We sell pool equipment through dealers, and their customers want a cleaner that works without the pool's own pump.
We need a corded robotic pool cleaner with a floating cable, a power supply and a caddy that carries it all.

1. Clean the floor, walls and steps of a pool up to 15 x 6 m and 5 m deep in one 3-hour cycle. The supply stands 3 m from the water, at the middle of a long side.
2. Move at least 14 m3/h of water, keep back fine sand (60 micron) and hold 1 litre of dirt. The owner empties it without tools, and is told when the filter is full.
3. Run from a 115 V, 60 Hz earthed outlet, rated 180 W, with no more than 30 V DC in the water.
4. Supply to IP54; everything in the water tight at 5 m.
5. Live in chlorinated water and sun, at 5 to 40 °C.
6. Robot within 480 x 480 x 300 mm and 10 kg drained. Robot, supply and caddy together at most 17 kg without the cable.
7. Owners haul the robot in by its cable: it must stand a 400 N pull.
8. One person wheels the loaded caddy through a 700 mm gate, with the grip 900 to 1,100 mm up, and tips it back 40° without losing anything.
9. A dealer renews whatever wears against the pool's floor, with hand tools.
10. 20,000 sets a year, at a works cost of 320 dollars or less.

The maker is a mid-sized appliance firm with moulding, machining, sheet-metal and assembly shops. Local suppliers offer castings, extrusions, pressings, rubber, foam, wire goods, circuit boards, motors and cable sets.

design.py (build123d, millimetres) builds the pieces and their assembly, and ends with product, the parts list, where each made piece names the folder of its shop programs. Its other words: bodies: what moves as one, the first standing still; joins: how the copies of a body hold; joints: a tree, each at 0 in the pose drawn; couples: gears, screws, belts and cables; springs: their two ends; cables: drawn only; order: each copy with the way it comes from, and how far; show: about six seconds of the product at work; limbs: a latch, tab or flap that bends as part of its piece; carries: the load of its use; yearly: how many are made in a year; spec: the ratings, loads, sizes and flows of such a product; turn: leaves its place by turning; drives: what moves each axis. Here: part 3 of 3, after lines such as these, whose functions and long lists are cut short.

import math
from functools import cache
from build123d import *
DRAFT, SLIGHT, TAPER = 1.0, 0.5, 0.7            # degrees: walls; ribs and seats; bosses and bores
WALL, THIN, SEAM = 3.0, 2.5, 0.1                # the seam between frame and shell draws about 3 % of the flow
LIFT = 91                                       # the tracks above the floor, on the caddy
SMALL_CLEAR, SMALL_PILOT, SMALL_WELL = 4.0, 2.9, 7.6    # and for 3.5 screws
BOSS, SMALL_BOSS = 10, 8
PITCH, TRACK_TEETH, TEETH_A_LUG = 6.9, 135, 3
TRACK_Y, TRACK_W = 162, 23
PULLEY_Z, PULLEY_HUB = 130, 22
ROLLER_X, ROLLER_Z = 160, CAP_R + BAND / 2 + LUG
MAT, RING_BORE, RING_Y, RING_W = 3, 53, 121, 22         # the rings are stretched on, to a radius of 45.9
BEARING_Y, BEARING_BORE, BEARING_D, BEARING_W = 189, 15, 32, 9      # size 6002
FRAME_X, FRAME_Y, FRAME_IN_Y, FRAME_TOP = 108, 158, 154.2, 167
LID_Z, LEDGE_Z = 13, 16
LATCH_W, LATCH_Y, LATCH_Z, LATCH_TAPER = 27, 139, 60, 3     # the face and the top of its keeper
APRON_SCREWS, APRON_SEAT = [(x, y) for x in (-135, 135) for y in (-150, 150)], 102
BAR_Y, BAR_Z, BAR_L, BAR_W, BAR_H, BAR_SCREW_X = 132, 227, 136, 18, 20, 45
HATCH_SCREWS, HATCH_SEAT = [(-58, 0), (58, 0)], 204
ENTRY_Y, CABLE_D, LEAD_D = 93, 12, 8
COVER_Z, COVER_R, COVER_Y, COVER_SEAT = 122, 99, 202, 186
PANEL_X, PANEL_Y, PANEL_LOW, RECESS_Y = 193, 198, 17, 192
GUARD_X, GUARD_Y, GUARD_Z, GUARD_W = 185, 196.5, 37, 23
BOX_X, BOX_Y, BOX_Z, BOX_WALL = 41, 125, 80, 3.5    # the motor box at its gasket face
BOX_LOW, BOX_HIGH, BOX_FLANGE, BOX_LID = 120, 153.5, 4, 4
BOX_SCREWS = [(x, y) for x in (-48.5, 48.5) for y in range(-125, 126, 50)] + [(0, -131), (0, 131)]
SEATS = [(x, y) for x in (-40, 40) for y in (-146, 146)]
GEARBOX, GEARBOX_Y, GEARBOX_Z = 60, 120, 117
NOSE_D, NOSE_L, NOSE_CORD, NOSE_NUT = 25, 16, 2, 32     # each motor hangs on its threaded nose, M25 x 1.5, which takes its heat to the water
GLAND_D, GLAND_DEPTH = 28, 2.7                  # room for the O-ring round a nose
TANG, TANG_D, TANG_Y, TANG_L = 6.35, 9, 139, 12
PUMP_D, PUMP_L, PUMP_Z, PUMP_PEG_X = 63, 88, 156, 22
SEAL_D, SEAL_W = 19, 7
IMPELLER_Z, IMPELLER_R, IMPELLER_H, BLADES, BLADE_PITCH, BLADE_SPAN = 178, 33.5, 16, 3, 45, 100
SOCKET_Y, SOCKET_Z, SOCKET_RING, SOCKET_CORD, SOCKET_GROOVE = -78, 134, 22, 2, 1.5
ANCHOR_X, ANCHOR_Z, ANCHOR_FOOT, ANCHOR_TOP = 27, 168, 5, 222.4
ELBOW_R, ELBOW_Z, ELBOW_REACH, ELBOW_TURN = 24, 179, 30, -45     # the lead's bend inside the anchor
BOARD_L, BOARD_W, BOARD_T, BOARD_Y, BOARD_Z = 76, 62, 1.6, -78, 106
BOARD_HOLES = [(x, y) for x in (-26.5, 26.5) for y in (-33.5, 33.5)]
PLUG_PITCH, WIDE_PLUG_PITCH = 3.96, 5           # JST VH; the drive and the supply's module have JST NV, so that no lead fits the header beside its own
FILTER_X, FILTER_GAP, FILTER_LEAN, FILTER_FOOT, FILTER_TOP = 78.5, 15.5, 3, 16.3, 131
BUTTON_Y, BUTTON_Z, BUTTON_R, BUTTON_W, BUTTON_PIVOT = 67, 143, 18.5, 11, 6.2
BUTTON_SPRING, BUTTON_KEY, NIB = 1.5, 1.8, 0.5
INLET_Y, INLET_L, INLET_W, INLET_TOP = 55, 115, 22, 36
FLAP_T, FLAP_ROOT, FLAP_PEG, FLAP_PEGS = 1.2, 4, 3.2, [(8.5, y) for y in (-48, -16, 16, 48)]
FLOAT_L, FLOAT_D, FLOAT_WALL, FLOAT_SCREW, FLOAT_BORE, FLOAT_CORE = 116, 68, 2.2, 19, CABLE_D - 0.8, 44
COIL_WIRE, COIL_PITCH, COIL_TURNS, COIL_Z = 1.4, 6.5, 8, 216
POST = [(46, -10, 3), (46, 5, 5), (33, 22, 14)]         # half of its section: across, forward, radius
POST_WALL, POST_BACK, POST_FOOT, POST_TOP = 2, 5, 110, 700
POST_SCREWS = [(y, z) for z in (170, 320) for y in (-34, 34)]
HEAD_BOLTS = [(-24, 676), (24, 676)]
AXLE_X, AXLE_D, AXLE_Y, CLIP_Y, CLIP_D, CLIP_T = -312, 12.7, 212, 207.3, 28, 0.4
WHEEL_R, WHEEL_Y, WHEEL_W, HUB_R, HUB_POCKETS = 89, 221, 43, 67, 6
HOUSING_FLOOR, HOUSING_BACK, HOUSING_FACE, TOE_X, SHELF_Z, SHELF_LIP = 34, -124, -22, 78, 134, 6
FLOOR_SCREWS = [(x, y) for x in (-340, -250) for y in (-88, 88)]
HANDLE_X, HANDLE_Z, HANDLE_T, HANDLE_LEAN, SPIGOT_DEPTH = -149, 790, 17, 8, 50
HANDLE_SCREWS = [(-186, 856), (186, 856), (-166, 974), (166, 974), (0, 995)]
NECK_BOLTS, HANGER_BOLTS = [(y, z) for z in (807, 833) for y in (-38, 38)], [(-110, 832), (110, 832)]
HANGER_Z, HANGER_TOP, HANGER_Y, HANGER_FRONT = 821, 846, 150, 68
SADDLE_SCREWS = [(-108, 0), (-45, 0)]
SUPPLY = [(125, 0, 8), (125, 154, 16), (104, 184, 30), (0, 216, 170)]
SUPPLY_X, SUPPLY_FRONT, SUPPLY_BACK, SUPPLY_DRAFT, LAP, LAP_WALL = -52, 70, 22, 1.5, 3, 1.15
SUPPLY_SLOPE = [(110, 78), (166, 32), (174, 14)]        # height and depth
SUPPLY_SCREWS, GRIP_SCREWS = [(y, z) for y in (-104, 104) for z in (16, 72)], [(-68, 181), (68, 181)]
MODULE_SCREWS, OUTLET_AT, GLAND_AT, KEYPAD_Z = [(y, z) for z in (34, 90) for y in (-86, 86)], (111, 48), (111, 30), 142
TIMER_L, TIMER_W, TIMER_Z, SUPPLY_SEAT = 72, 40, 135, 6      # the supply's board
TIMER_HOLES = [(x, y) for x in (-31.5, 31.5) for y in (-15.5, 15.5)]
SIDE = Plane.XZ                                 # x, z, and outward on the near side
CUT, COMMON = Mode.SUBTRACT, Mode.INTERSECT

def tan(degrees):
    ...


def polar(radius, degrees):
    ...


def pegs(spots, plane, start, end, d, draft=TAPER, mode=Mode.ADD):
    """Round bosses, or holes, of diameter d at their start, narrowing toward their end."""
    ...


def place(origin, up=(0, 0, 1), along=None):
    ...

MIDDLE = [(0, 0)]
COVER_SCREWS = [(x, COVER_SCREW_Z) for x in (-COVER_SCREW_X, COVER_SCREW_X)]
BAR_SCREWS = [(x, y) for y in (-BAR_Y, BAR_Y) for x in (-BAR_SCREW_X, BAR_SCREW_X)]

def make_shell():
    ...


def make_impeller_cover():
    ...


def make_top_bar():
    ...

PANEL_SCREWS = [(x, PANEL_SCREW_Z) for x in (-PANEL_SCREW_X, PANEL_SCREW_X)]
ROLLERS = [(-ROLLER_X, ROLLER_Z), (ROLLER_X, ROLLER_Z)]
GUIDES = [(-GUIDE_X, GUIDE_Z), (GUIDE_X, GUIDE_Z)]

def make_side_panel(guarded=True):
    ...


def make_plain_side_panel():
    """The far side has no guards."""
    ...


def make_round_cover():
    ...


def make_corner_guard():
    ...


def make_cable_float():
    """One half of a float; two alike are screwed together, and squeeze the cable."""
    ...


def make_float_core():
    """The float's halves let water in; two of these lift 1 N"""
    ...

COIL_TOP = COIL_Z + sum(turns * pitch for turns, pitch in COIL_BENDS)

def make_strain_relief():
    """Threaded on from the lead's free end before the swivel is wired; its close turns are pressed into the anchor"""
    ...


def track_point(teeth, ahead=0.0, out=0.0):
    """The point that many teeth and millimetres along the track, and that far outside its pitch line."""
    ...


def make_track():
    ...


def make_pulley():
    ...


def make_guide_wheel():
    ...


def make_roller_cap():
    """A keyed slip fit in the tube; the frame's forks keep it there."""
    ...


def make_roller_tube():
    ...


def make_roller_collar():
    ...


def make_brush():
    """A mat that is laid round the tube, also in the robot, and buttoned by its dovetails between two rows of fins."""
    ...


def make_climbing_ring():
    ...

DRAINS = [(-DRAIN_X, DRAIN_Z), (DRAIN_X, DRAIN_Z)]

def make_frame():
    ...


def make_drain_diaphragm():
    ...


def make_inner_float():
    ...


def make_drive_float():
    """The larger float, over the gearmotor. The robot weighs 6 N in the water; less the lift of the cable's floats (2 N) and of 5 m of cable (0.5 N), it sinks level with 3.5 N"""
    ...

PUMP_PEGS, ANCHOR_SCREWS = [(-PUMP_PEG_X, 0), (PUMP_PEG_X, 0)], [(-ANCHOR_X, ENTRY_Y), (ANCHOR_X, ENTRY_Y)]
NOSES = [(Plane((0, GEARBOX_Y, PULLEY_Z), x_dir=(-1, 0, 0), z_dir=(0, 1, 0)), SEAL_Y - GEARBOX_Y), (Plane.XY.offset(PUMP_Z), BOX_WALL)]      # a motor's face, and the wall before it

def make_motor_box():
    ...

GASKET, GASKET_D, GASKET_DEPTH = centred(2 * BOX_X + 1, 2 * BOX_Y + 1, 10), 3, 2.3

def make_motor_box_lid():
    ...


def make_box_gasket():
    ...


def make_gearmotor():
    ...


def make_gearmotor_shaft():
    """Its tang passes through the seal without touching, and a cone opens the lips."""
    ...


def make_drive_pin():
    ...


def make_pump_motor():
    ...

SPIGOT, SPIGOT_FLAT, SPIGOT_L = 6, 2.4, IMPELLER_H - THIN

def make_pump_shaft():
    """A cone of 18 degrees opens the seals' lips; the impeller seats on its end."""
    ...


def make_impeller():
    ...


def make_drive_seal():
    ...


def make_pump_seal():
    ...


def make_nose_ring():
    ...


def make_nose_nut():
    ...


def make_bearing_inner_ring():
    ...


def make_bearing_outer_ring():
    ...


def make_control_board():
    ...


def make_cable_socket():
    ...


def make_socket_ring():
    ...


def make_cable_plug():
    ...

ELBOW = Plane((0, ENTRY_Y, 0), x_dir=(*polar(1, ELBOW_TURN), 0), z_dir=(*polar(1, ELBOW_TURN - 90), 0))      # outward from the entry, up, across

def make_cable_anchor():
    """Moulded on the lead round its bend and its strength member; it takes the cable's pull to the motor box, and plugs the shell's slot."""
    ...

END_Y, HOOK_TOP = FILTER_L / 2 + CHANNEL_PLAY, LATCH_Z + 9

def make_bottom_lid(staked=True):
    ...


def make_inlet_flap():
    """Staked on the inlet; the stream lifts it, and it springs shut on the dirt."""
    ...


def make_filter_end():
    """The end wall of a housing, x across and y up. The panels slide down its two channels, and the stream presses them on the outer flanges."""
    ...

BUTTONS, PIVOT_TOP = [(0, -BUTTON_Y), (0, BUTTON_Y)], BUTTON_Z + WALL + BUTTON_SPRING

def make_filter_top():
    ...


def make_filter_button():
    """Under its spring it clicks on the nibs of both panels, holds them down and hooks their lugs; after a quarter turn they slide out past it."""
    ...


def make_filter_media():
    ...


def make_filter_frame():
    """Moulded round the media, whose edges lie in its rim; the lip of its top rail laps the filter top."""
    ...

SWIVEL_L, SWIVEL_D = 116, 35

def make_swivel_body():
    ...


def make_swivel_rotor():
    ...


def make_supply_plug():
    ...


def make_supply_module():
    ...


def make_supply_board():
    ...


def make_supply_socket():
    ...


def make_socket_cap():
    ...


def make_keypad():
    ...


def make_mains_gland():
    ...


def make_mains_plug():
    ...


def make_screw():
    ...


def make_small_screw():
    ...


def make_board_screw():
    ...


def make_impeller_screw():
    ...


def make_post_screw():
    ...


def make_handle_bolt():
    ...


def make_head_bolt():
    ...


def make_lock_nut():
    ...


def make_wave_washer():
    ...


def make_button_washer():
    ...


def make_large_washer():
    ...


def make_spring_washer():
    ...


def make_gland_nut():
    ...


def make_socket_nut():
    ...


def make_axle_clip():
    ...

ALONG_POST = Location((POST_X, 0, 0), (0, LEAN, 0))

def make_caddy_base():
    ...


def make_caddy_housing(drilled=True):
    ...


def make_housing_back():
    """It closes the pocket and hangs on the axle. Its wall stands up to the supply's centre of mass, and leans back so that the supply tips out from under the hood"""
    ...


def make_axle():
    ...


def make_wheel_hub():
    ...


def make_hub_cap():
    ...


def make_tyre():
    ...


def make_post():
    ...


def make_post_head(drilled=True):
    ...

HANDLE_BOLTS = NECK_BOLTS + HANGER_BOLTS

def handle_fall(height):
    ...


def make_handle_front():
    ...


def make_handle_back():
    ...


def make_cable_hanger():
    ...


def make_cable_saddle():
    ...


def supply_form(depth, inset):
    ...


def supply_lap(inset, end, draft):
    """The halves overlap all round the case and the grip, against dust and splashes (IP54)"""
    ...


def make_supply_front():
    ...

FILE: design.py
def make_supply_back():
    reach = 24 - SUPPLY_FRONT
    with BuildPart() as half:
        add(supply_form(SUPPLY_BACK, 0))
        add(supply_lap(LAP_WALL + 0.12, -LAP, 2))
        add([supply_form(SUPPLY_BACK, THIN), supply_lap(THIN + 0.1, -LAP, -3)], mode=CUT)
        for spots, seat in ((SUPPLY_SCREWS, reach), (GRIP_SCREWS, 0)):
            pegs(spots, Plane.XY, seat, SUPPLY_BACK - 1, SMALL_WELL + 4, -SLIGHT)
            pegs(spots, Plane.XY, seat + THIN, SUPPLY_BACK, SMALL_WELL, -SLIGHT, CUT)
            pegs(spots, Plane.XY, seat, seat + THIN, SMALL_CLEAR, 0, CUT)
        pegs(MODULE_SCREWS, Plane.XY, SUPPLY_BACK - 1, SUPPLY_SEAT, SMALL_BOSS - 0.6)
        pegs(MODULE_SCREWS, Plane.XY, SUPPLY_SEAT, SUPPLY_BACK - THIN, SMALL_PILOT, mode=CUT)
        posts = [(x, TIMER_Z + y) for x, y in TIMER_HOLES]
        pegs(posts, Plane.XY, SUPPLY_BACK - 1, SUPPLY_SEAT, 6.4)
        pegs(posts, Plane.XY, SUPPLY_SEAT, SUPPLY_BACK - THIN, 2.4, mode=CUT)
    return half.part


# ---------------------------------------------------------------- where everything stands

ROBOT = Location((0, 0, LIFT))
TURNS = [ROBOT, ROBOT * Location((0, 0, 0), (0, 0, 180))]
SIDES = [turn * SIDE.location for turn in TURNS]            # near, far
UP, DOWN, AHEAD, BACK, NEAR, FAR = (0, 0, 1), (0, 0, -1), (1, 0, 0), (-1, 0, 0), (0, -1, 0), (0, 1, 0)
OUTWARD = [NEAR, FAR]


def spots(frame, points, height, flip=False):
    return [frame * Location((u, v, height), (180 * flip, 0, 0)) for u, v in points]


def at(frame, *point):
    return [round(v, 2) for v in (frame * Location(point)).position]


def toward(frame, *way):
    return [round(v, 4) for v in (frame * Location(way)).position - frame.position]


def roller_turn(x):
    """The angle at which a cap's gap takes one of the track's teeth."""
    tooth = max((track_point(k) for k in range(TRACK_TEETH)), key=lambda p: p.X * x)
    return math.degrees(math.atan2(tooth.Y - ROLLER_Z, tooth.X - x))


ROLLER_AT = [SIDES[0] * Location((x, z, 0), (0, 0, roller_turn(x))) for x, z in ROLLERS]         # rear, front
CAP_AT = [roller * Location((0, 0, 0), (flip, 0, 0)) for roller in ROLLER_AT for flip in (0, 180)]
PULLEY_AT = [side * Location((0, PULLEY_Z, 0), (0, 0, 90)) for side in SIDES]
GUIDE_AT = [where for side in SIDES for where in spots(side, GUIDES, 0)]
GEARMOTOR_AT = SIDES[1] * Location((0, PULLEY_Z, GEARBOX_Y))
BOARD_AT = ROBOT * Location((0, BOARD_Y, BOARD_Z), (0, 180, 0))
NOSE_AT = [ROBOT * nose.offset(seat).location for nose, seat in NOSES]      # drive, pump
HOUSING_AT = [turn * Location((FILTER_X, 0, 0)) for turn in TURNS]
FILTER_AT = [housing * Location((0, 0, 0), (0, 0, turn)) * Location((0, -FILTER_GAP, FILTER_FOOT), (90 - FILTER_LEAN, 0, 0)) for housing in HOUSING_AT for turn in (90, -90)]
END_AT = [housing * Location((0, 0, 0), (0, 0, turn)) * SIDE.offset(-END_Y).location for housing in HOUSING_AT for turn in (0, 180)]
FLAP_AT = [housing * Location((0, INLET_Y, INLET_TOP)) for housing in HOUSING_AT]
BUTTON_AT = [where for housing in HOUSING_AT for where in spots(housing, BUTTONS, BUTTON_Z)]
WHEEL_AT = [place((AXLE_X, 0, WHEEL_R), way, AHEAD) * Location((0, 0, 0), (0, 0, 42)) for way in OUTWARD]
HANDLE_FRONT_AT, HANDLE_BACK_AT = place((HANDLE_X, 0, 0), AHEAD, FAR), place((HANDLE_X, 0, 0), BACK, NEAR)

POST_FACE, POST_REAR = ALONG_POST * place((0, 0, 0), AHEAD, FAR), ALONG_POST * place((0, 0, 0), BACK, NEAR)
SUPPLY_FOOT = (SUPPLY_X, 0, SHELF_Z - 0.6)
SUPPLY_FRONT_AT, SUPPLY_BACK_AT = ALONG_POST * place(SUPPLY_FOOT, BACK, NEAR), ALONG_POST * place(SUPPLY_FOOT, AHEAD, FAR)
TIMER_AT = SUPPLY_BACK_AT * Location((0, TIMER_Z, SUPPLY_SEAT), (0, 180, 0))


def on_supply(way, height, depth):
    """On the supply's drafted flank."""
    return SUPPLY_FRONT_AT * place((way * (SUPPLY[0][0] - depth * tan(SUPPLY_DRAFT)), height, depth), (way, 0, tan(SUPPLY_DRAFT)), FAR)


SOCKET_AT, GLAND_PLACE, FLANK = on_supply(1, *OUTLET_AT), on_supply(-1, *GLAND_AT), THIN * (1 + tan(SUPPLY_DRAFT))
KEYPAD_FALL = (SUPPLY_SLOPE[0][1] - SUPPLY_SLOPE[1][1]) / (SUPPLY_SLOPE[1][0] - SUPPLY_SLOPE[0][0])
KEYPAD_AT = SUPPLY_FRONT_AT * place((0, KEYPAD_Z, SUPPLY_SLOPE[0][1] - KEYPAD_FALL * (KEYPAD_Z - SUPPLY_SLOPE[0][0])), (0, KEYPAD_FALL, 1), AHEAD)


def along(start, end):
    """A place at start whose z runs toward end."""
    way = (Vector(end) - Vector(start)).normalized()
    return place(start, way, way.cross(Vector(0.8, -0.6, 0)))


SWIVEL_AT = along((-146, -96, 914), (-132, 22, 937))
FLOAT_AT = [along(start, end) * Location((0, 0, FLOAT_L / 2), (0, 90, 0)) for start, end in (((16, -70, 662), (54, -17, 565)), ((55, -15, 562), (70, 31, 452)))]
HALF_AT = [where * Location((0, 0, 0), (turn, 0, 0)) for where in FLOAT_AT for turn in (70, 250)]
PLUG_AT = along((-70, 262, 15), (-140, 275, 15))
MAINS_AT = Location((-470, 150, 0), (0, 0, 200))

# The coil on the hanger, turn by turn: x and z of the top, x on the far side, x, y and z of the bottom, x on the near side.
LOOPS = [(-112, 926, -118, -112, -30, 566, -132), (-101, 919, -97, -70, -15, 436, -106), (-91, 911, -84, -92, -35, 478, -92), (-81, 903, -71, -112, -40, 412, -79),
         (-70, 897, -57, -76, -25, 532, -66), (-60, 904, -44, -52, -25, 556, -53), (-50, 911, -31, -20, 10, 556, -40), (-39, 904, -19, -58, -60, 506, -26),
         (-29, 911, -7, -35, -50, 460, -10), (-19, 903, 5, -15, -75, 440, 4)]
LOOP_NEAR, LOOP_FAR, LOOP_WIDEST = 228, 200, 675
TAIL = [(-9, 25, 895), (-6, 112, 872), (3, 162, 843), (15, 192, 790), (22, 224, 716), (24, 262, 615), (24, 275, 520), (22, 258, 398), (21, 243, 305), (19, 238, 200), (10, 242, 90), (-22, 252, 30)]


def coil():
    points = []
    for (top_x, top_z, far_x, low_x, low_y, low_z, near_x), following in zip(LOOPS, LOOPS[1:] + [TAIL[0][::2]]):
        points += [(top_x, 25, top_z)] * bool(points) + [(top_x, 112, top_z - 24), ((top_x + far_x) / 2, 170, 826), (far_x, LOOP_FAR - 5, 750)]
        for turn in range(0, 181, 30):
            across, down = polar(1, turn)
            side_x, side_y = (far_x, LOOP_FAR) if across > 0 else (near_x, LOOP_NEAR)
            points.append((side_x + (low_x - side_x) * down ** 2, side_y * across + low_y * down ** 2, LOOP_WIDEST + (low_z - LOOP_WIDEST) * down))
        points += [(near_x, 14 - LOOP_NEAR, 755), ((near_x + following[0]) / 2, -168, 836), (following[0], -85, following[1] - 20)]
    return points + TAIL


if __name__ == "__main__":
    screw, small_screw, nose_ring, nose_nut, pump_seal = make_screw(), make_small_screw(), make_nose_ring(), make_nose_nut(), make_pump_seal()
    cover, guard, bar, track, pulley = make_round_cover(), make_corner_guard(), make_top_bar(), make_track(), make_pulley()
    guide, cap, collar, tube, brush, foam_ring = make_guide_wheel(), make_roller_cap(), make_roller_collar(), make_roller_tube(), make_brush(), make_climbing_ring()
    inner, outer, diaphragm, float_core = make_bearing_inner_ring(), make_bearing_outer_ring(), make_drain_diaphragm(), make_float_core()
    filter_frame, media, filter_top, button, flap = make_filter_frame(), make_filter_media(), make_filter_top(), make_filter_button(), make_inlet_flap()
    half_float, hub, tyre, hub_cap, clip, wave_washer = make_cable_float(), make_wheel_hub(), make_tyre(), make_hub_cap(), make_axle_clip(), make_wave_washer()
    board_screw, post_screw, handle_bolt, head_bolt, lock_nut = make_board_screw(), make_post_screw(), make_handle_bolt(), make_head_bolt(), make_lock_nut()
    socket_nut, filter_end, spring_washer, button_washer, large_washer = make_socket_nut(), make_filter_end(), make_spring_washer(), make_button_washer(), make_large_washer()
    handle_seats = spots(HANDLE_FRONT_AT, NECK_BOLTS, HANDLE_T + WALL) + spots(HANDLE_FRONT_AT, HANGER_BOLTS, HANDLE_T + WALL + 0.14)
    assembly = Compound(children=[
        ROBOT * make_frame(),  # Frame-1
        ROBOT * make_shell(),  # Shell-1
        ROBOT * make_impeller_cover(),  # Impeller cover-1
        *[ROBOT * Location((0, y, BAR_Z)) * bar for y in (-BAR_Y, BAR_Y)],  # Top bar
        SIDES[0] * make_side_panel(),  # Side panel-1
        SIDES[1] * make_plain_side_panel(),  # Plain side panel-1
        *[side * Location((0, COVER_Z, 0)) * cover for side in SIDES],  # Round cover
        *[ROBOT * Location((x, -GUARD_Y, GUARD_Z)) * guard for x in (-GUARD_X, GUARD_X)],  # Corner guard
        TURNS[0] * make_inner_float(),  # Inner float-1
        TURNS[1] * make_drive_float(),  # Drive float-1
        *[where * diaphragm for side in SIDES for where in spots(side, DRAINS, FRAME_Y)],  # Drain diaphragm
        *[side * Location((0, 0, TRACK_Y)) * track for side in SIDES],  # Track
        *[where * pulley for where in PULLEY_AT],  # Pulley
        *[where * Location((0, 0, BEARING_Y)) * inner for where in PULLEY_AT],  # Pulley bearing inner ring
        *[where * Location((0, 0, BEARING_Y)) * outer for where in PULLEY_AT],  # Pulley bearing outer ring
        *[where * guide for where in GUIDE_AT],  # Guide wheel
        *[where * Location((0, 0, 0), (0, 90, 0)) * tube for where in ROLLER_AT],  # Roller tube
        *[where * Location((0, 0, 0), (0, 0, 90)) * brush for where in ROLLER_AT],  # Brush
        *[where * cap for where in CAP_AT],  # Roller cap
        *[where * collar for where in CAP_AT],  # Roller collar
        *[where * Location((0, 0, RING_Y)) * foam_ring for where in CAP_AT],  # Climbing ring
        ROBOT * make_motor_box(),  # Motor box-1
        ROBOT * make_motor_box_lid(),  # Motor box lid-1
        ROBOT * Location((0, 0, BOX_Z - GASKET_DEPTH + GASKET_D / 2)) * make_box_gasket(),  # Box gasket-1
        GEARMOTOR_AT * make_gearmotor(),  # Drive gearmotor-1
        GEARMOTOR_AT * Location((0, 0, 0), (0, 0, 90)) * make_gearmotor_shaft(),  # Drive gearmotor shaft-1
        PULLEY_AT[1] * Location((0, 0, TANG_Y)) * make_drive_pin(),  # Drive pin-1
        GEARMOTOR_AT * Location((0, 0, NOSE_L - 0.5 - SEAL_W)) * make_drive_seal(),  # Drive seal-1
        ROBOT * Location((0, 0, PUMP_Z)) * make_pump_motor(),  # Pump motor-1
        ROBOT * Location((0, 0, PUMP_Z)) * make_pump_shaft(),  # Pump motor shaft-1
        *[ROBOT * Location((0, 0, PUMP_Z + NOSE_L - k * (SEAL_W + 0.5))) * pump_seal for k in (2, 1)],  # Pump seal
        ROBOT * Location((0, 0, IMPELLER_Z)) * make_impeller(),  # Impeller-1
        ROBOT * Location((0, 0, IMPELLER_Z + IMPELLER_H)) * make_impeller_screw(),  # Impeller screw, thread lock-1
        *[where * Location((0, 0, NOSE_CORD / 2)) * nose_ring for where in NOSE_AT],  # Nose O-ring
        *[where * Location((0, 0, GLAND_DEPTH)) * nose_nut for where in NOSE_AT],  # Nose nut
        BOARD_AT * make_control_board(),  # Control board-1
        *[where * board_screw for where in spots(BOARD_AT, BOARD_HOLES, BOARD_T) + spots(TIMER_AT, TIMER_HOLES, BOARD_T)],  # Board screw
        ROBOT * Location((0, SOCKET_Y, SOCKET_Z)) * make_cable_socket(),  # Cable socket-1
        ROBOT * Location((0, SOCKET_Y, SOCKET_Z - SOCKET_GROOVE + SOCKET_CORD / 2)) * make_socket_ring(),  # Socket O-ring-1
        ROBOT * Location((0, SOCKET_Y, SOCKET_Z - BOX_WALL), (180, 0, 0)) * socket_nut,  # Socket nut-2
        ROBOT * Location((0, SOCKET_Y, SOCKET_Z + 3)) * make_cable_plug(),  # Cable plug-1
        ROBOT * make_cable_anchor(),  # Cable anchor-1
        *[where * screw for where in spots(ROBOT, ANCHOR_SCREWS, ANCHOR_Z + ANCHOR_FOOT)],  # Anchor screw
        *[where * small_screw for where in spots(ROBOT, BOX_SCREWS, BOX_Z - BOX_LID, True)],  # Box screw
        *[where * screw for where in spots(ROBOT, SEATS, BOX_Z + BOX_FLANGE)],  # Seat screw
        *[where * screw for where in spots(ROBOT, APRON_SCREWS, APRON_SEAT + THIN)],  # Shell screw
        *[where * small_screw for where in spots(ROBOT, HATCH_SCREWS, HATCH_SEAT + THIN)],  # Impeller cover screw
        *[where * small_screw for where in spots(ROBOT, BAR_SCREWS, BAR_Z - 0.5, True)],  # Bar screw
        *[where * screw for side in SIDES for where in spots(side, PANEL_SCREWS, RECESS_Y)],  # Panel screw
        *[where * screw for side in SIDES for where in spots(side, COVER_SCREWS + GUIDES, COVER_SEAT + WALL)],  # Cover screw
        ROBOT * make_bottom_lid(),  # Bottom lid-1
        *[where * flap for where in FLAP_AT],  # Inlet flap
        *[where * filter_end for where in END_AT],  # Filter end
        *[where * filter_top for where in HOUSING_AT],  # Filter top
        *[where * filter_frame for where in FILTER_AT],  # Filter frame
        *[where * media for where in FILTER_AT],  # Filter media
        *[where * button for where in BUTTON_AT],  # Filter button
        *[where * Location((0, 0, WALL)) * wave_washer for where in BUTTON_AT],  # Button wave washer
        *[where * Location((0, 0, PIVOT_TOP - BUTTON_Z)) * button_washer for where in BUTTON_AT],  # Button washer
        *[where * Location((0, 0, PIVOT_TOP - BUTTON_Z + 0.8)) * small_screw for where in BUTTON_AT],  # Button screw
        ROBOT * Location((0, ENTRY_Y, COIL_Z)) * make_strain_relief(),  # Strain relief-1
        *[where * half_float for where in HALF_AT],  # Cable float
        *[where * float_core for where in HALF_AT],  # Float core
        *[where * Location((0, FLOAT_SCREW, THIN)) * small_screw for where in HALF_AT],  # Float screw
        SWIVEL_AT * make_swivel_body(),  # Swivel body-1
        SWIVEL_AT * make_swivel_rotor(),  # Swivel rotor-1
        PLUG_AT * make_supply_plug(),  # Supply plug-1
        Location() * make_caddy_base(),  # Caddy base-1
        ALONG_POST * make_caddy_housing(),  # Caddy housing-1
        ALONG_POST * make_housing_back(),  # Housing back-1
        *[where * screw for where in spots(Location(), FLOOR_SCREWS, HOUSING_FLOOR + WALL)],  # Floor screw
        WHEEL_AT[0] * make_axle(),  # Axle-1
        *[where * hub for where in WHEEL_AT],  # Wheel hub
        *[where * tyre for where in WHEEL_AT],  # Tyre
        *[where * hub_cap for where in WHEEL_AT],  # Hub cap
        *[where * Location((0, 0, CLIP_Y + 0.05)) * clip for where in WHEEL_AT],  # Axle clip
        ALONG_POST * make_post(),  # Post-1
        *[where * spring_washer for where in spots(POST_REAR, POST_SCREWS, WALL - POST[0][1])],  # Post washer
        *[where * post_screw for where in spots(POST_REAR, POST_SCREWS, WALL + 0.5 - POST[0][1])],  # Post screw
        ALONG_POST * make_post_head(),  # Post head-1
        *[where * head_bolt for where in spots(POST_FACE, HEAD_BOLTS, POST[2][1])],  # Head bolt
        *[where * lock_nut for where in spots(POST_REAR, HEAD_BOLTS, -POST[0][1])],  # Head nut
        HANDLE_FRONT_AT * make_handle_front(),  # Handle front-1
        HANDLE_BACK_AT * make_handle_back(),  # Handle back-1
        *[HANDLE_BACK_AT * Location((y, z, WALL + handle_fall(z))) * screw for y, z in HANDLE_SCREWS],  # Handle screw
        *[HANDLE_BACK_AT * Location((y, z, WALL + handle_fall(z))) * handle_bolt for y, z in HANDLE_BOLTS],  # Handle bolt
        *[where * large_washer for where in handle_seats],  # Handle washer
        *[where * Location((0, 0, 1.2)) * lock_nut for where in handle_seats],  # Handle nut
        Location() * make_cable_hanger(),  # Cable hanger-1
        Location((0, 0, HANGER_TOP)) * make_cable_saddle(),  # Cable saddle-1
        *[where * screw for where in spots(Location(), SADDLE_SCREWS, HANGER_TOP - WALL, True)],  # Saddle screw
        SUPPLY_FRONT_AT * make_supply_front(),  # Supply front-1
        SUPPLY_BACK_AT * make_supply_back(),  # Supply back-1
        SUPPLY_BACK_AT * make_supply_module(),  # Supply module-1
        TIMER_AT * make_supply_board(),  # Supply board-1
        *[where * small_screw for where in spots(SUPPLY_BACK_AT, MODULE_SCREWS, 3.5, True)],  # Module screw
        *[where * small_screw for where in spots(SUPPLY_BACK_AT, SUPPLY_SCREWS, 24 - SUPPLY_FRONT + THIN) + spots(SUPPLY_BACK_AT, GRIP_SCREWS, THIN)],  # Supply screw
        SOCKET_AT * make_supply_socket(),  # Supply socket-1
        SOCKET_AT * Location((0, 0, -FLANK), (180, 0, 0)) * socket_nut,  # Socket nut-1
        SOCKET_AT * Location((0, 0, 4)) * make_socket_cap(),  # Socket cap-1
        GLAND_PLACE * make_mains_gland(),  # Mains gland-1
        GLAND_PLACE * Location((0, 0, -FLANK), (180, 0, 0)) * make_gland_nut(),  # Gland nut-1
        KEYPAD_AT * make_keypad(),  # Keypad-1
        MAINS_AT * make_mains_plug(),  # Mains plug-1
    ])


def made(name, material, finish, **more):
    return {name: {"folder": name.lower().replace(" ", "_"), "material": material, "finish": finish, **more}}


def bought(names, what, **more):
    return {name: {"bought": what, **more} for name in names.split("; ")}


def copies(name, *numbers):
    """Copies by their numbers; a single number below 0 counts them from 1."""
    return [f"{name}-{n}" for n in (range(1, 1 - numbers[0]) if numbers[0] < 0 else numbers)]


def taps(points, d, pitch, start, end, male=False):
    return [{"male": male, "d": d, "pitch": pitch, "from": [x, y, start], "to": [x, y, end]} for x, y in points]


def put(what, way=None, travel=40, **more):
    return {"put": [what] if isinstance(what, str) else what, **({"from": list(way), "travel": travel} if way else {}), **more}


def lead(d, finish, points):
    """A cable through points; each may carry its direction, and after that the body that it is fast to."""
    rows = [("frame", p) if isinstance(p[0], (int, float)) else (*(p[2:] or ["frame"]), *p[:2]) for p in points]
    return {"d": d, "finish": finish, "through": [[body, *map(list, rest)] for body, *rest in rows]}


def inside(*points):
    return [(x, y, z + LIFT) for x, y, z in points]


def hinge(name, where, axis, **more):
    return {"name": name, "type": "hinge", "on": "frame", "moves": name, "at": where, "axis": list(axis), **more}


BLUE, GREY, SLATE, WHITE, BLACK, SKY = "#1b3a86 plastic", "#666d73 plastic", "#47525c plastic", "#eeeeec plastic", "#232323 plastic", "#3f92dc plastic"
STAINLESS = {"material": "stainless steel 316", "finish": "stainless steel"}
ROLLER_NAMES, PULLEY_NAMES, FLOAT_NAMES = ["rear roller", "front roller"], ["idler pulley", "drive pulley"], ["upper float", "lower float"]
GUIDE_NAMES = ["near rear guide wheel", "near front guide wheel", "far front guide wheel", "far rear guide wheel"]
WHEEL_NAMES, BUTTON_NAMES = ["near caddy wheel", "far caddy wheel"], [f"filter button {n}" for n in (1, 2, 3, 4)]
ALONG, OFF_POST = toward(ALONG_POST, *UP), toward(ALONG_POST, *AHEAD)
BEHIND_POST, HANDLE_FIXINGS = toward(ALONG_POST, *BACK), ["Handle bolt", "Handle washer", "Handle nut"]
BOARD_PLUGS = {"supply": (0, -30), "drive": (-12, 29), "pump": (12, 29)}        # on the board; each has two poles and bears 10 A
TIMER_PLUGS, KEYPAD_PLUG = {"module": (-2, 13), "robot": (12, 13)}, (-10, 11.54)      # on the supply's board; the keypad's pins lie 2.54 apart
GEARMOTOR = "DC geared motor 20 V 35 W, spur gears 50:1, 72 rpm, 3 N m, bronze nose M25 x 1.5, hard-chromed shaft, with suppression capacitors"
PUMP_MOTOR = "DC motor 20 V 75 W, 2800 rpm, 0.25 N m, bronze nose M25 x 1.5, hard-chromed shaft, with suppression capacitors"
NOSE_THREAD = taps(MIDDLE, NOSE_D, 1.5, 6, NOSE_L, True)


def through_float(k):
    return [(at(FLOAT_AT[k], way * FLOAT_L / 2, 0, 0), toward(FLOAT_AT[k], *AHEAD), FLOAT_NAMES[k]) for way in (-1, 0, 1)]


def board_pin(plug, way):
    board, (x, y) = (BOARD_AT, BOARD_PLUGS[plug]) if plug in BOARD_PLUGS else (TIMER_AT, TIMER_PLUGS[plug])
    pitch = WIDE_PLUG_PITCH if plug in ("drive", "module") else PLUG_PITCH
    return at(board, x + way * pitch / 2, y, BOARD_T + 10)


def in_elbow(out, z):
    return at(ROBOT * ELBOW.location, out, z, 0)


product = {
    "name": "Robotic pool cleaner with floating cable, power supply and caddy",
    "yearly": 20000,
    "pieces": {
        **made("Frame", "ABS", WHITE), **made("Shell", "ASA", BLUE), **made("Impeller cover", "ASA", BLUE), **made("Top bar", "PP", BLACK),
        **made("Side panel", "ASA", BLUE), **made("Plain side panel", "ASA", BLUE), **made("Round cover", "ASA", GREY), **made("Corner guard", "TPE", BLACK),
        **made("Inner float", "foam", "white foam"), **made("Drive float", "foam", "white foam"), **made("Float core", "foam", "white foam"),
        **made("Drain diaphragm", "rubber EPDM", "black rubber"), **made("Track", "TPU", "#e4e6e6 plastic"), **made("Pulley", "acetal (POM)", WHITE),
        **made("Guide wheel", "acetal (POM)", WHITE), **made("Roller tube", "PVC", "grey plastic"), **made("Brush", "TPE", "#d6d7d5 plastic"),
        **made("Roller cap", "acetal (POM)", WHITE), **made("Roller collar", "acetal (POM)", WHITE), **made("Climbing ring", "foam", "#fbfbfb plastic"),
        **made("Motor box", "PP-GF30", BLACK), **made("Motor box lid", "PP-GF30", BLACK), **made("Drive pin", "stainless steel 316", "stainless steel"),
        **made("Impeller", "PA6-GF30", "#e8dfb4 plastic"), **made("Control board", "FR4", "green"), **made("Supply board", "FR4", "green"),
        **made("Bottom lid", "ABS", "#b9bdc1 plastic", set=True), **made("Inlet flap", "rubber EPDM", "black rubber"), **made("Filter top", "ABS", "#b9bdc1 plastic"),
        **made("Filter end", "ABS", "#b9bdc1 plastic"), **made("Filter frame", "PP", "#b9bdc1 plastic"), **made("Filter button", "acetal (POM)", WHITE),
        **made("Strain relief", "stainless steel 316", "stainless steel"), **made("Cable float", "PP", "#1580cf plastic"),
        **made("Caddy base", "PP", SLATE), **made("Caddy housing", "PP", SLATE), **made("Housing back", "PP", SLATE), **made("Axle", "stainless steel 304", "stainless steel"),
        **made("Wheel hub", "PP", SLATE), **made("Tyre", "TPE", BLACK), **made("Hub cap", "PP", SLATE),
        **made("Post", "aluminium 6063-T6", "anodised aluminium", threads=[{"male": False, "d": 5, "pitch": 0.8, "from": [POST[0][1], y, z], "to": [POST[0][1] + POST_BACK, y, z]} for y, z in POST_SCREWS]),
        **made("Post head", "PP", SLATE), **made("Handle front", "PP", "#5c6b79 plastic"), **made("Handle back", "PP", "#5c6b79 plastic"),
        **made("Cable hanger", "PP", "#c6c8cb plastic"), **made("Cable saddle", "PP", SLATE),
        **made("Supply front", "PC-ABS V0", "#e6e8e4 plastic"), **made("Supply back", "PC-ABS V0", "#e6e8e4 plastic"),
        **bought("Drive gearmotor", GEARMOTOR, finish="zinc steel", grams=880, threads=NOSE_THREAD),
        **bought("Drive gearmotor shaft", GEARMOTOR, grams=30, **STAINLESS),
        **bought("Pump motor", PUMP_MOTOR, finish="dark grey paint", grams=1050, threads=NOSE_THREAD),
        **bought("Pump motor shaft", PUMP_MOTOR, grams=45, **STAINLESS,
                 threads=taps(MIDDLE, 3, 0.5, IMPELLER_Z - PUMP_Z + SPIGOT_L, IMPELLER_Z - PUMP_Z + 4)),
        **bought("Drive seal", "twin-lip shaft seal 10 x 19 x 7 NBR", material="rubber NBR", finish="black rubber", grams=3),
        **bought("Pump seal", "twin-lip shaft seal 8 x 19 x 7 NBR, pressure type, grease-packed", material="rubber NBR", finish="black rubber", grams=3),
        **bought("Box gasket", "O-ring 204 x 3 NBR", material="rubber NBR", finish="black rubber", grams=6),
        **bought("Nose O-ring", "ORING 25x2", material="rubber NBR", finish="black rubber"),
        **bought("Nose nut", "lock nut M25 x 1.5, stainless", grams=15, threads=taps(MIDDLE, NOSE_D, 1.5, 0, 5), **STAINLESS),
        **bought("Pulley bearing inner ring; Pulley bearing outer ring", "ball bearing 6002, acetal rings and glass balls", material="acetal (POM)", finish=WHITE, grams=4),
        **bought("Cable socket", "sealed bulkhead socket IP68, 2 poles, 10 A", material="PBT-GF30", finish=BLACK, grams=14, threads=taps(MIDDLE, 20, 1.5, 0, -16, True) + taps(MIDDLE, 24, 1.5, 3, 15, True)),
        **bought("Socket O-ring", "ORING 22x2", material="rubber NBR", finish="black rubber"),
        **bought("Cable plug", "sealed cable plug IP68, 2 poles, 10 A, keyed, with screw ring", material="PBT-GF30", finish=WHITE, grams=18, threads=taps(MIDDLE, 24, 1.5, 1, 12)),
        **bought("Cable anchor", "strain anchor, moulded on the floating cable's lead, 500 N", material="PA6", finish=BLACK, grams=32),
        **bought("Filter media", "pleated polyester filter media, 50 micron", material="fabric", finish="white fabric", grams=14),
        **bought("Swivel body; Swivel rotor", "cable swivel with sealed slip ring, 2 ways, 10 A", material="acetal (POM)", finish="#f7f7f5 plastic", grams=45),
        **bought("Supply plug", "keyed cable plug with locking ring, 2 poles, 10 A", material="PA6", finish=BLACK, grams=30, threads=taps(MIDDLE, 24, 1.5, 50, 64)),
        **bought("Supply module", "switch-mode power supply module 115 V AC to 23 V DC 8 A 180 W, with fuse", finish="aluminium", grams=750),
        **bought("Supply socket", "keyed panel socket IP67, 2 poles, 10 A", material="PA6", finish=BLACK, grams=14, threads=taps(MIDDLE, 20, 1.5, 0, -16, True) + taps(MIDDLE, 24, 1.5, 3, 18, True)),
        **bought("Socket nut", "lock nut M20 x 1.5, nylon", material="PA6", finish=BLACK, grams=2, threads=taps(MIDDLE, 20, 1.5, 0, 5)),
        **bought("Socket cap", "screw cap for the panel socket", material="PA6", finish=BLACK, grams=8, threads=taps(MIDDLE, 24, 1.5, 0, 14)),
        **bought("Mains gland", "GLAND M12"),
        **bought("Gland nut", "lock nut M12 x 1.5, nylon", material="PA6", finish=BLACK, grams=1, threads=taps(MIDDLE, 12, 1.5, 0, 5)),
        **bought("Keypad", "self-adhesive membrane keypad with on-off switch and full-filter LED", material="PET", finish="dark grey plastic", grams=5),
        **bought("Mains plug", "mains plug NEMA 5-15, 125 V 15 A, earthed", material="PVC", finish=BLACK, grams=35),
        **bought("Seat screw; Anchor screw; Shell screw; Panel screw; Cover screw; Floor screw; Handle screw; Saddle screw", "TAPPING 4.8x16", **STAINLESS),
        **bought("Box screw; Impeller cover screw; Bar screw; Button screw; Float screw; Module screw; Supply screw", "TAPPING 3.5x13", **STAINLESS),
        **bought("Board screw", "TAPPING 2.9x9.5", **STAINLESS),
        **bought("Impeller screw, thread lock", "ISO7045 M3x10", **STAINLESS), **bought("Post screw", "ISO7045 M5x10", **STAINLESS),
        **bought("Handle bolt", "ISO7045 M5x40", **STAINLESS), **bought("Head bolt", "ISO7380 M5x40", **STAINLESS),
        **bought("Head nut; Handle nut", "ISO7040 M5", **STAINLESS), **bought("Axle clip", "push-on retainer for a 12.7 mm shaft, stainless spring steel", grams=1.6, flexible=True, **STAINLESS),
        **bought("Post washer", "DIN137 M5", **STAINLESS), **bought("Button wave washer", "crest-to-crest wave spring 6.4 x 9, 3 mm free, 15 N at 1.5 mm, 0.7 mm solid", grams=0.2, **STAINLESS),
        **bought("Button washer", "ISO7089 M4", **STAINLESS), **bought("Handle washer", "large washer 5.3 x 15 x 1.2 to ISO 7093", grams=1.5, **STAINLESS),
    },
    "bodies": {
        "frame": [],
        "drive pulley": ["Pulley-2", "Pulley bearing inner ring-2", "Drive pin-1", "Drive gearmotor shaft-1"],
        "idler pulley": ["Pulley-1", "Pulley bearing inner ring-1"],
        **{name: [f"Roller tube-{n}", f"Brush-{n}", *(c for piece in ("Roller cap", "Roller collar", "Climbing ring") for c in copies(piece, 2 * n - 1, 2 * n))] for n, name in enumerate(ROLLER_NAMES, 1)},
        **{name: [f"Guide wheel-{n}"] for n, name in enumerate(GUIDE_NAMES, 1)},
        "impeller": ["Impeller-1", "Pump motor shaft-1", "Impeller screw, thread lock-1"],
        "swivel": ["Swivel rotor-1"],
        **{name: [c for piece in ("Cable float", "Float core", "Float screw") for c in copies(piece, 2 * n - 1, 2 * n)] for n, name in enumerate(FLOAT_NAMES, 1)},
        **{name: [f"Wheel hub-{n}", f"Tyre-{n}", f"Hub cap-{n}"] for n, name in enumerate(WHEEL_NAMES, 1)},
        **{name: [f"Filter button-{n}"] for n, name in enumerate(BUTTON_NAMES, 1)},
    },
    "joins": [
        *([f"Corner guard-{n}", "Side panel-1", "snap"] for n in (1, 2)),
        *([f"Drain diaphragm-{n}", "Frame-1", "snap"] for n in (1, 2, 3, 4)),
        *([f"Climbing ring-{n}", f"Brush-{(n + 1) // 2}", "press"] for n in (1, 2, 3, 4)),
        *([f"Filter frame-{n}", f"Filter media-{n}", "overmould"] for n in (1, 2, 3, 4)),
        *([f"{a}-{n}", f"{b}-{n}", how] for n in (1, 2) for a, b, how in (("Brush", "Roller tube", "press"), ("Tyre", "Wheel hub", "press"), ("Hub cap", "Wheel hub", "snap"))),
        *([f"Filter end-{n}", other, "weld"] for n in (1, 2, 3, 4) for other in ("Bottom lid-1", f"Filter top-{(n + 1) // 2}")),
        *([f"Axle clip-{n}", "Axle-1", "press"] for n in (1, 2)),
        *(["Bottom lid-1", f"Inlet flap-{n}", "stake"] for n in (1, 2)),
        ["Drive seal-1", "Drive gearmotor-1", "press"], *([f"Pump seal-{n}", "Pump motor-1", "press"] for n in (1, 2)), ["Strain relief-1", "Cable anchor-1", "press"],
        ["Bottom lid-1", "Frame-1", "snap"], ["Bottom lid-1", "Caddy base-1", "rests"], ["Supply back-1", "Caddy housing-1", "rests"], ["Keypad-1", "Supply front-1", "glue"],
    ],
    "joints": [
        *(hinge(name, at(where, 0, 0, TRACK_Y), FAR) for name, where in zip(PULLEY_NAMES + GUIDE_NAMES, PULLEY_AT + GUIDE_AT)),
        *(hinge(name, at(where, 0, 0, 0), FAR) for name, where in zip(ROLLER_NAMES, ROLLER_AT)),
        hinge("impeller", at(ROBOT, 0, 0, IMPELLER_Z), UP),
        hinge("swivel", at(SWIVEL_AT, 0, 0, SWIVEL_L - 30), toward(SWIVEL_AT, *UP)),
        # The floats are clamped on the cable and turn only as it twists; the lower hangs from the upper
        *(hinge(name, at(where, 0, 0, 0), toward(where, *AHEAD), slack=True, on=above) for name, where, above in zip(FLOAT_NAMES, FLOAT_AT, ["frame", *FLOAT_NAMES])),
        *(hinge(name, at(where, 0, 0, WHEEL_Y - WHEEL_W / 2), FAR) for name, where in zip(WHEEL_NAMES, WHEEL_AT)),
        *(hinge(name, at(where, 0, 0, 0), UP, type="turn-slide", range={"slide": [0, NIB + 0.1], "turn": [0, 90]}, after={f"{name}.slide": NIB + 0.1}, holds_by=[f"Filter button-{n}", f"Filter frame-{n}"])
          for n, (name, where) in enumerate(zip(BUTTON_NAMES, BUTTON_AT), 1)),
    ],

    "springs": [{"copy": f"Button wave washer-{n}", "from": [name, at(where, 0, 0, WALL)], "to": ["frame", at(where, 0, 0, WALL + BUTTON_SPRING)]} for n, (name, where) in enumerate(zip(BUTTON_NAMES, BUTTON_AT), 1)],
    "drives": [
        {"joint": "drive pulley", "by": ["Drive gearmotor-1", "Drive gearmotor shaft-1"], "rated": 3, "peak": 6, "speed": 432, "brake": False},
        {"joint": "impeller", "by": ["Pump motor-1", "Pump motor shaft-1"], "rated": 0.25, "peak": 0.4, "speed": 16800, "brake": False},
    ],
    "couples": [
        {"follows": "rear roller", "drive": "drive pulley", "between": ["Roller cap-2", "Pulley-2"], "belt": "Track-2"},
        {"follows": "front roller", "drive": "drive pulley", "between": ["Roller cap-4", "Pulley-2"], "belt": "Track-2"},
        {"follows": "idler pulley", "drive": "front roller", "between": ["Pulley-1", "Roller cap-3"], "belt": "Track-1"},
        *({"follows": name, "drive": PULLEY_NAMES[n // 2], "between": [f"Guide wheel-{n + 1}", f"Pulley-{n // 2 + 1}"], "belt": f"Track-{n // 2 + 1}", "crossed": True} for n, name in enumerate(GUIDE_NAMES)),
    ],
    "limbs": [
        *({"name": name, "of": "Bottom lid-1", "box": [[-LATCH_W / 2, way * LATCH_Y - 5, LEDGE_Z + 1], [LATCH_W / 2, way * LATCH_Y + 5, HOOK_TOP + 1]],
           "at": at(ROBOT, 0, way * (LATCH_Y - 1.7), LEDGE_Z + 1), "axis": [way, 0, 0], "range": [0, 4.5]} for name, way in (("near latch", -1), ("far latch", 1))),
        *({"name": name, "of": f"Inlet flap-{n}", "box": [[-INLET_W, -INLET_L, -1], [FLAP_ROOT, INLET_L, 2]], "at": at(where, FLAP_ROOT, 0, FLAP_T / 2), "axis": toward(where, *FAR), "range": [0, 85]}
          for n, (name, where) in enumerate(zip(("front flap", "rear flap"), FLAP_AT), 1)),
    ],
    # Rails: 115 V AC 1.8 A from the mains plug, by the three-core cord, to the supply module.
    #   23 V DC, limited to 8 A, from the module by a JST NVR-02 plug to J1 of the supply board, whose MOSFET the keypad's switch (J3) and the cycle timer turn on and off;
    #   from its J2, by a JST VHR-2N plug, the socket, the floating cable (2 x 1.5 mm2, 18.3 m, 0.43 ohm) and its swivel, to J1 of the control board, where 20 V are
    #   left at 6.3 A. 5 V 20 mA on each board from its own regulator.
    # Drive gearmotor: 1.7 A, held to 3.3 A at its peak, from the DRV8870 bridge at J2, by a JST NVR-02 plug; the tracks run 11.9 m/min, the rims of rings and brushes 16.
    # Pump motor: 4.6 A, started softly and held to the supply's limit, from the MOSFET at J3, by a JST VHR-2N plug; about 16 m3/h against 6 kPa.
    #   With its one drive the robot turns by pulsing the pump, and by leaving a wall askew.
    # Sensors: two inclined tilt switches (a wall ahead, a wall behind) and two shunts (obstacles, full filter) lie on the control board. It reports a
    #   full filter by three short breaks of the pump's current; the supply board reads them at its shunt and lights the keypad's LED.
    #   There is no brake, encoder or stop button.
    # The floating cable is stowed with its plug out of the socket. It is bought in two lengths that the swivel joins: the short lead with the
    "cables": [
        lead(LEAD_D, SKY, [(at(ROBOT, 0, SOCKET_Y, SOCKET_Z + 27), UP), *inside((8, -72, 185), (30, -54, 195), (47, -18, 186), (47, 22, 179)),
                           *((in_elbow(out, ELBOW_Z), list(-ELBOW.x_dir)) for out in (ELBOW_REACH + 4, ELBOW_R)),
                           in_elbow(ELBOW_R * (1 - math.sqrt(0.5)), ELBOW_Z + ELBOW_R * (1 - math.sqrt(0.5))), (in_elbow(0, ELBOW_Z + ELBOW_R), UP)]),
        lead(CABLE_D, SKY, [(in_elbow(0, ELBOW_Z + ELBOW_R), UP), (at(ROBOT, 0, ENTRY_Y, COIL_TOP), UP), (12, 88, 384), (44, 62, 412),
                            *through_float(1), *through_float(0),
                            (18, -140, 724), (28, -218, 777), (2, -238, 808), (-38, -230, 832), (-76, -214, 852), (-103, -192, 874)]),
        lead(LEAD_D + 1, "black rubber", [(-103, -192, 874), (-131, -148, 900), (at(SWIVEL_AT, 0, 0, 0), toward(SWIVEL_AT, *UP))]),
        lead(LEAD_D + 1, "black rubber", [(at(SWIVEL_AT, 0, 0, SWIVEL_L), toward(SWIVEL_AT, *UP), "swivel"), ((-124, 58, 932), (0.2, 1, -0.35))]),
        lead(CABLE_D, SKY, [((-124, 58, 932), (0.2, 1, -0.35)), *coil(), (at(PLUG_AT, 0, 0, 0), toward(PLUG_AT, *UP))]),
        *(lead(1.8, colour, [(at(ROBOT, way * 3, SOCKET_Y, SOCKET_Z - 17), DOWN), *inside((way * 3, -88, 111), (way * 3, -112, 111), (way * 3, -118.5, 104), (way * 3, -117, 90), (way * 2, -111, 87)), (board_pin("supply", -way), UP)])
          for way, colour in ((-1, "red rubber"), (1, "black rubber"))),
        *(lead(1.8, colour, [(board_pin("drive", way), DOWN), *inside((16 - way * 2, -44, 86 + way), (30, -24, 86 + 1.5 * way), (34.6, 0, 86 + 1.5 * way), (28, 25, 86 + 1.5 * way), (12 + 4 * way, 38, 85)), (at(ROBOT, 4 + 4 * way, 46, 90.5), UP)])
          for way, colour in ((1, "red rubber"), (-1, "black rubber"))),
        *(lead(1.8, colour, [(board_pin("pump", way), DOWN), *inside((-12 - way * 2, -45, 86)), (at(ROBOT, -12 - way * 3, -29, 84), FAR)]) for way, colour in ((-1, "white rubber"), (1, "black rubber"))),
        lead(7, "black rubber", [(at(MAINS_AT, 0, 0, 11), toward(MAINS_AT, *BACK)), (-428, 160, 30), (-398, 150, 110), (-372, 156, 205), (-335, 172, 250),
                                 (at(GLAND_PLACE, 0, 0, 22), toward(GLAND_PLACE, *DOWN)), (at(GLAND_PLACE, 0, 0, -12), toward(GLAND_PLACE, *DOWN))]),
        *(lead(2.4, colour, [(at(GLAND_PLACE, way * 1.5, 0, -12), toward(GLAND_PLACE, *DOWN)), (at(SUPPLY_FRONT_AT, -78, 98 + 5 * way, 26), toward(SUPPLY_FRONT_AT, *AHEAD))])
          for way, colour in ((1, "black rubber"), (0, "green rubber"), (-1, "white rubber"))),
        *(lead(2.4, colour, [(at(SUPPLY_FRONT_AT, -12 - way * 2, 108, 18), toward(SUPPLY_FRONT_AT, *FAR)), at(SUPPLY_FRONT_AT, -7 + way * 2, 134, 24 + way * 1.5), (board_pin("module", way), toward(TIMER_AT, *DOWN))])
          for way, colour in ((1, "red rubber"), (-1, "black rubber"))),
        *(lead(2.4, colour, [(at(SOCKET_AT, way * 3, 0, -16), toward(SOCKET_AT, *DOWN)), at(SUPPLY_FRONT_AT, 60, 126 + way * 2, 38), at(SUPPLY_FRONT_AT, 22, 146 + way * 2, 24), (board_pin("robot", way), toward(TIMER_AT, *DOWN))])
          for way, colour in ((-1, "red rubber"), (1, "black rubber"))),
        *(lead(0.8, colour, [(at(KEYPAD_AT, 3 * k, 0, 0), toward(SUPPLY_FRONT_AT, *DOWN)), (at(TIMER_AT, KEYPAD_PLUG[0], KEYPAD_PLUG[1] + 2.54 * k, BOARD_T + 8), toward(TIMER_AT, *DOWN))])
          for k, colour in ((1, "black plastic"), (0, "red plastic"), (-1, "white plastic"))),
        lead(1, "white plastic", [(at(SOCKET_AT, 0, 0, 29), toward(SOCKET_AT, *UP)), at(SOCKET_AT * Location((0, 0, 0), (0, 0, 90)), 0, 22, 44), at(SOCKET_AT * Location((0, 0, 0), (0, 0, 90)), 0, 34, 22), at(SOCKET_AT, -12.7, 12.7, 4.4)]),      # the cap's tether
    ],
    "order": [
        put("Caddy base-1"), put("Caddy housing-1", UP), put(copies("Floor screw", -4), UP, 20), put("Post-1", OFF_POST, 60), put(copies("Post washer", -4), BEHIND_POST, 10), put(copies("Post screw", -4), BEHIND_POST, 15),
        put("Housing back-1", BEHIND_POST, 90), put("Axle-1", NEAR, 420),
        *(step for n, way in enumerate(OUTWARD, 1) for step in (
            {"group": f"wheel {n}", "steps": [put(f"Wheel hub-{n}"), put(f"Tyre-{n}", OUTWARD[n % 2], 50)]}, put(f"@wheel {n}", way, 50),
            put(f"Axle clip-{n}", way, 30), put(f"Hub cap-{n}", way, 20))),
        put("Post head-1", ALONG, 60), put(copies("Head bolt", -2), OFF_POST, 45), put(copies("Head nut", -2), BEHIND_POST, 15),
        {"group": "handle", "steps": [put("Handle front-1"), put("Handle back-1", BACK), put(copies("Handle screw", -5), BACK, 35)]}, put("@handle", BACK),
        *(put(copies(piece, *row), path=[[15, 0, 0], [0, 0, 60]]) if piece != "Handle bolt" else put(copies(piece, *row), BACK, 60) for row in ((1, 2), (3, 4)) for piece in HANDLE_FIXINGS),
        {"group": "hanger", "steps": [put("Cable hanger-1"), put("Cable saddle-1", UP), put(copies("Saddle screw", -2), DOWN)]}, put("@hanger", UP, 50),
        put(copies("Handle bolt", 5, 6), BACK, 60), *(put(copies(piece, 5, 6), path=[[15, 0, 0], [0, 0, -30]]) for piece in HANDLE_FIXINGS[1:]),
        {"group": "supply front", "steps": [
            put("Supply front-1"), put("Supply socket-1", toward(SOCKET_AT, *UP)), put("Socket nut-1", toward(SOCKET_AT, *DOWN), 20), put("Socket cap-1", toward(SOCKET_AT, *UP), 20),
            put("Mains gland-1", toward(GLAND_PLACE, *UP)), put("Gland nut-1", toward(GLAND_PLACE, *DOWN), 15), put("Keypad-1", toward(KEYPAD_AT, *UP), 10)]},
        {"group": "supply", "steps": [
            put("Supply back-1"), put("Supply module-1", BEHIND_POST, 70), put(copies("Module screw", -4), BEHIND_POST, 60),
            put("Supply board-1", BEHIND_POST, 60), put(copies("Board screw", 5, 6, 7, 8), BEHIND_POST, 60),
            put("@supply front", BEHIND_POST, 70), put(copies("Supply screw", -6), OFF_POST, 90)]},
        put("@supply", turn={"at": at(SUPPLY_FRONT_AT, 0, 1.8, SUPPLY_FRONT), "axis": NEAR, "angle": 5}, path=[toward(ALONG_POST, -8, 0, 80), toward(ALONG_POST, -120, 0, 0)]), put("Mains plug-1", UP),
        {"group": "box lid", "steps": [put("Motor box lid-1"), put("Box gasket-1", UP, 10)]},
        {"group": "motor unit", "steps": [
            put("Motor box-1"), put("Socket O-ring-1", UP, 15), put("Cable socket-1", UP, 30), put("Socket nut-2", DOWN, 60),
            put(["Drive gearmotor-1", "Drive gearmotor shaft-1"], path=[[0, -32, 0], [0, 0, -80]]), *(put(piece, FAR) for piece in ("Nose O-ring-1", "Nose nut-1", "Drive seal-1")),
            put(["Pump motor-1", "Pump motor shaft-1"], DOWN, 120), *(put(piece, UP) for piece in ("Nose O-ring-2", "Nose nut-2", "Pump seal-1", "Pump seal-2")),
            put("Control board-1", DOWN), put(copies("Board screw", -4), DOWN), put("@box lid", DOWN), put(copies("Box screw", -len(BOX_SCREWS)), DOWN, 25),
            put("Impeller-1", UP, 25), put("Impeller screw, thread lock-1", UP, 15)]},
        *({"group": name, "steps": [
            put(f"Roller tube-{n}"), put(f"Brush-{n}", in_place="opened"),
            *(step for k, way in zip((2 * n - 1, 2 * n), OUTWARD) for step in (put(f"Climbing ring-{k}", way, 45), put(f"Roller collar-{k}", way, 20), put(f"Roller cap-{k}", way, 30)))]}
          for n, name in enumerate(ROLLER_NAMES, 1)),
        {"group": "guarded panel", "steps": [put("Side panel-1"), put(copies("Corner guard", -2), DOWN, 25)]},
        {"group": "shell", "steps": [put("Shell-1"), put(copies("Top bar", -2), UP, 20), put(copies("Bar screw", -4), DOWN, 30)]},
        *({"group": f"filter panel {n}", "steps": [put(f"Filter media-{n}"), put(f"Filter frame-{n}", toward(where, *UP), 15)]} for n, where in enumerate(FILTER_AT, 1)),
        {"group": "drive pulley", "steps": [put("Pulley-2"), put("Drive pin-1", NEAR, 40)]},
        {"group": "filter", "steps": [
            put("Bottom lid-1"), put(copies("Inlet flap", -2), UP, 20), put(copies("Filter end", -4), UP, 20), put(copies("Filter top", -2), UP, 20),
            *(put(f"@filter panel {n}", toward(where, *FAR), 135) for n, where in enumerate(FILTER_AT, 1)),
            put(copies("Filter button", -4), UP, 15), put(copies("Button wave washer", -4), UP, 10), put(copies("Button washer", -4), UP, 10), put(copies("Button screw", -4), UP, 20)]},
        {"group": "robot", "steps": [
            put("Frame-1"), put("@motor unit", UP, 120), put(copies("Seat screw", -4), UP, 100), put(copies("Drain diaphragm", 1, 2), NEAR), put(copies("Drain diaphragm", 3, 4), FAR),
            put("@rear roller", BACK, 60), put("@front roller", AHEAD, 60),
            # Each track is endless, and is worked over the caps' flanges while its guide wheels are off
            # It lies under the shrouds before its pulley slides in, whose flange then shuts it in.
            *(step for n, way in enumerate(OUTWARD, 1) for step in (
                put(f"Track-{n}", in_place="opened"), put(["Pulley-1", "@drive pulley"][n - 1], way, 60), put(copies("Guide wheel", 2 * n - 1, 2 * n), way),
                put([f"Pulley bearing inner ring-{n}", f"Pulley bearing outer ring-{n}"], way, 15))),
            put("Cable plug-1", UP), put("Cable anchor-1", UP), put(copies("Anchor screw", -2), UP), put("Strain relief-1", UP),
            put(["Inner float-1", "Drive float-1"], UP, 90), put("@shell", UP, 150), put(copies("Shell screw", -4), UP),
            put("Impeller cover-1", UP, 60), put(copies("Impeller cover screw", -2), UP),
            *(step for n, way in enumerate(OUTWARD, 1) for step in (
                put(["@guarded panel", "Plain side panel-1"][n - 1], way), put(copies("Panel screw", 2 * n - 1, 2 * n), way, 25), put(f"Round cover-{n}", way), put(copies("Cover screw", *range(4 * n - 3, 4 * n + 1)), way))),
            put("@filter", DOWN, 150)]},
        put("@robot", path=[[8, 0, 25], [450, 0, 0]]),
        *(step for n in (1, 3) for step in (
            put(f"Cable float-{n}", toward(HALF_AT[n - 1], *UP)), put(f"Float core-{n}", toward(HALF_AT[n], *UP)),
            put(f"Float core-{n + 1}", toward(HALF_AT[n], *UP)), put(f"Cable float-{n + 1}", toward(HALF_AT[n], *UP)),
            put(f"Float screw-{n}", toward(HALF_AT[n - 1], *UP)), put(f"Float screw-{n + 1}", toward(HALF_AT[n], *UP)))),
        put(["Swivel body-1", "Swivel rotor-1"], AHEAD, 60), put("Supply plug-1", UP),
    ],
    "show": [
        {"move": {"impeller": 720, "front flap": 75, "rear flap": 75}, "seconds": 1},
        {"move": {"impeller": 4320, "drive pulley": 900, "swivel": 180}, "seconds": 2.2, "steady": True},
        {"move": {"impeller": 7920, "drive pulley": 0, "swivel": 0}, "seconds": 2.2, "steady": True},
        {"move": {"impeller": 8640, "front flap": 0, "rear flap": 0}, "seconds": 1},
    ],
    "carries": [{"on": ["Cable saddle-1"], "newtons": 25}],
    "spec": {"grams": 15000, "volts": 115, "watts": 180, "ip": 54, "depth_m": 5, "use": "pool water, outdoor", "celsius": [5, 40], "rpm": 2800,
             "loads": [{"joint": "drive pulley", "newton_metres": 3}]},
}
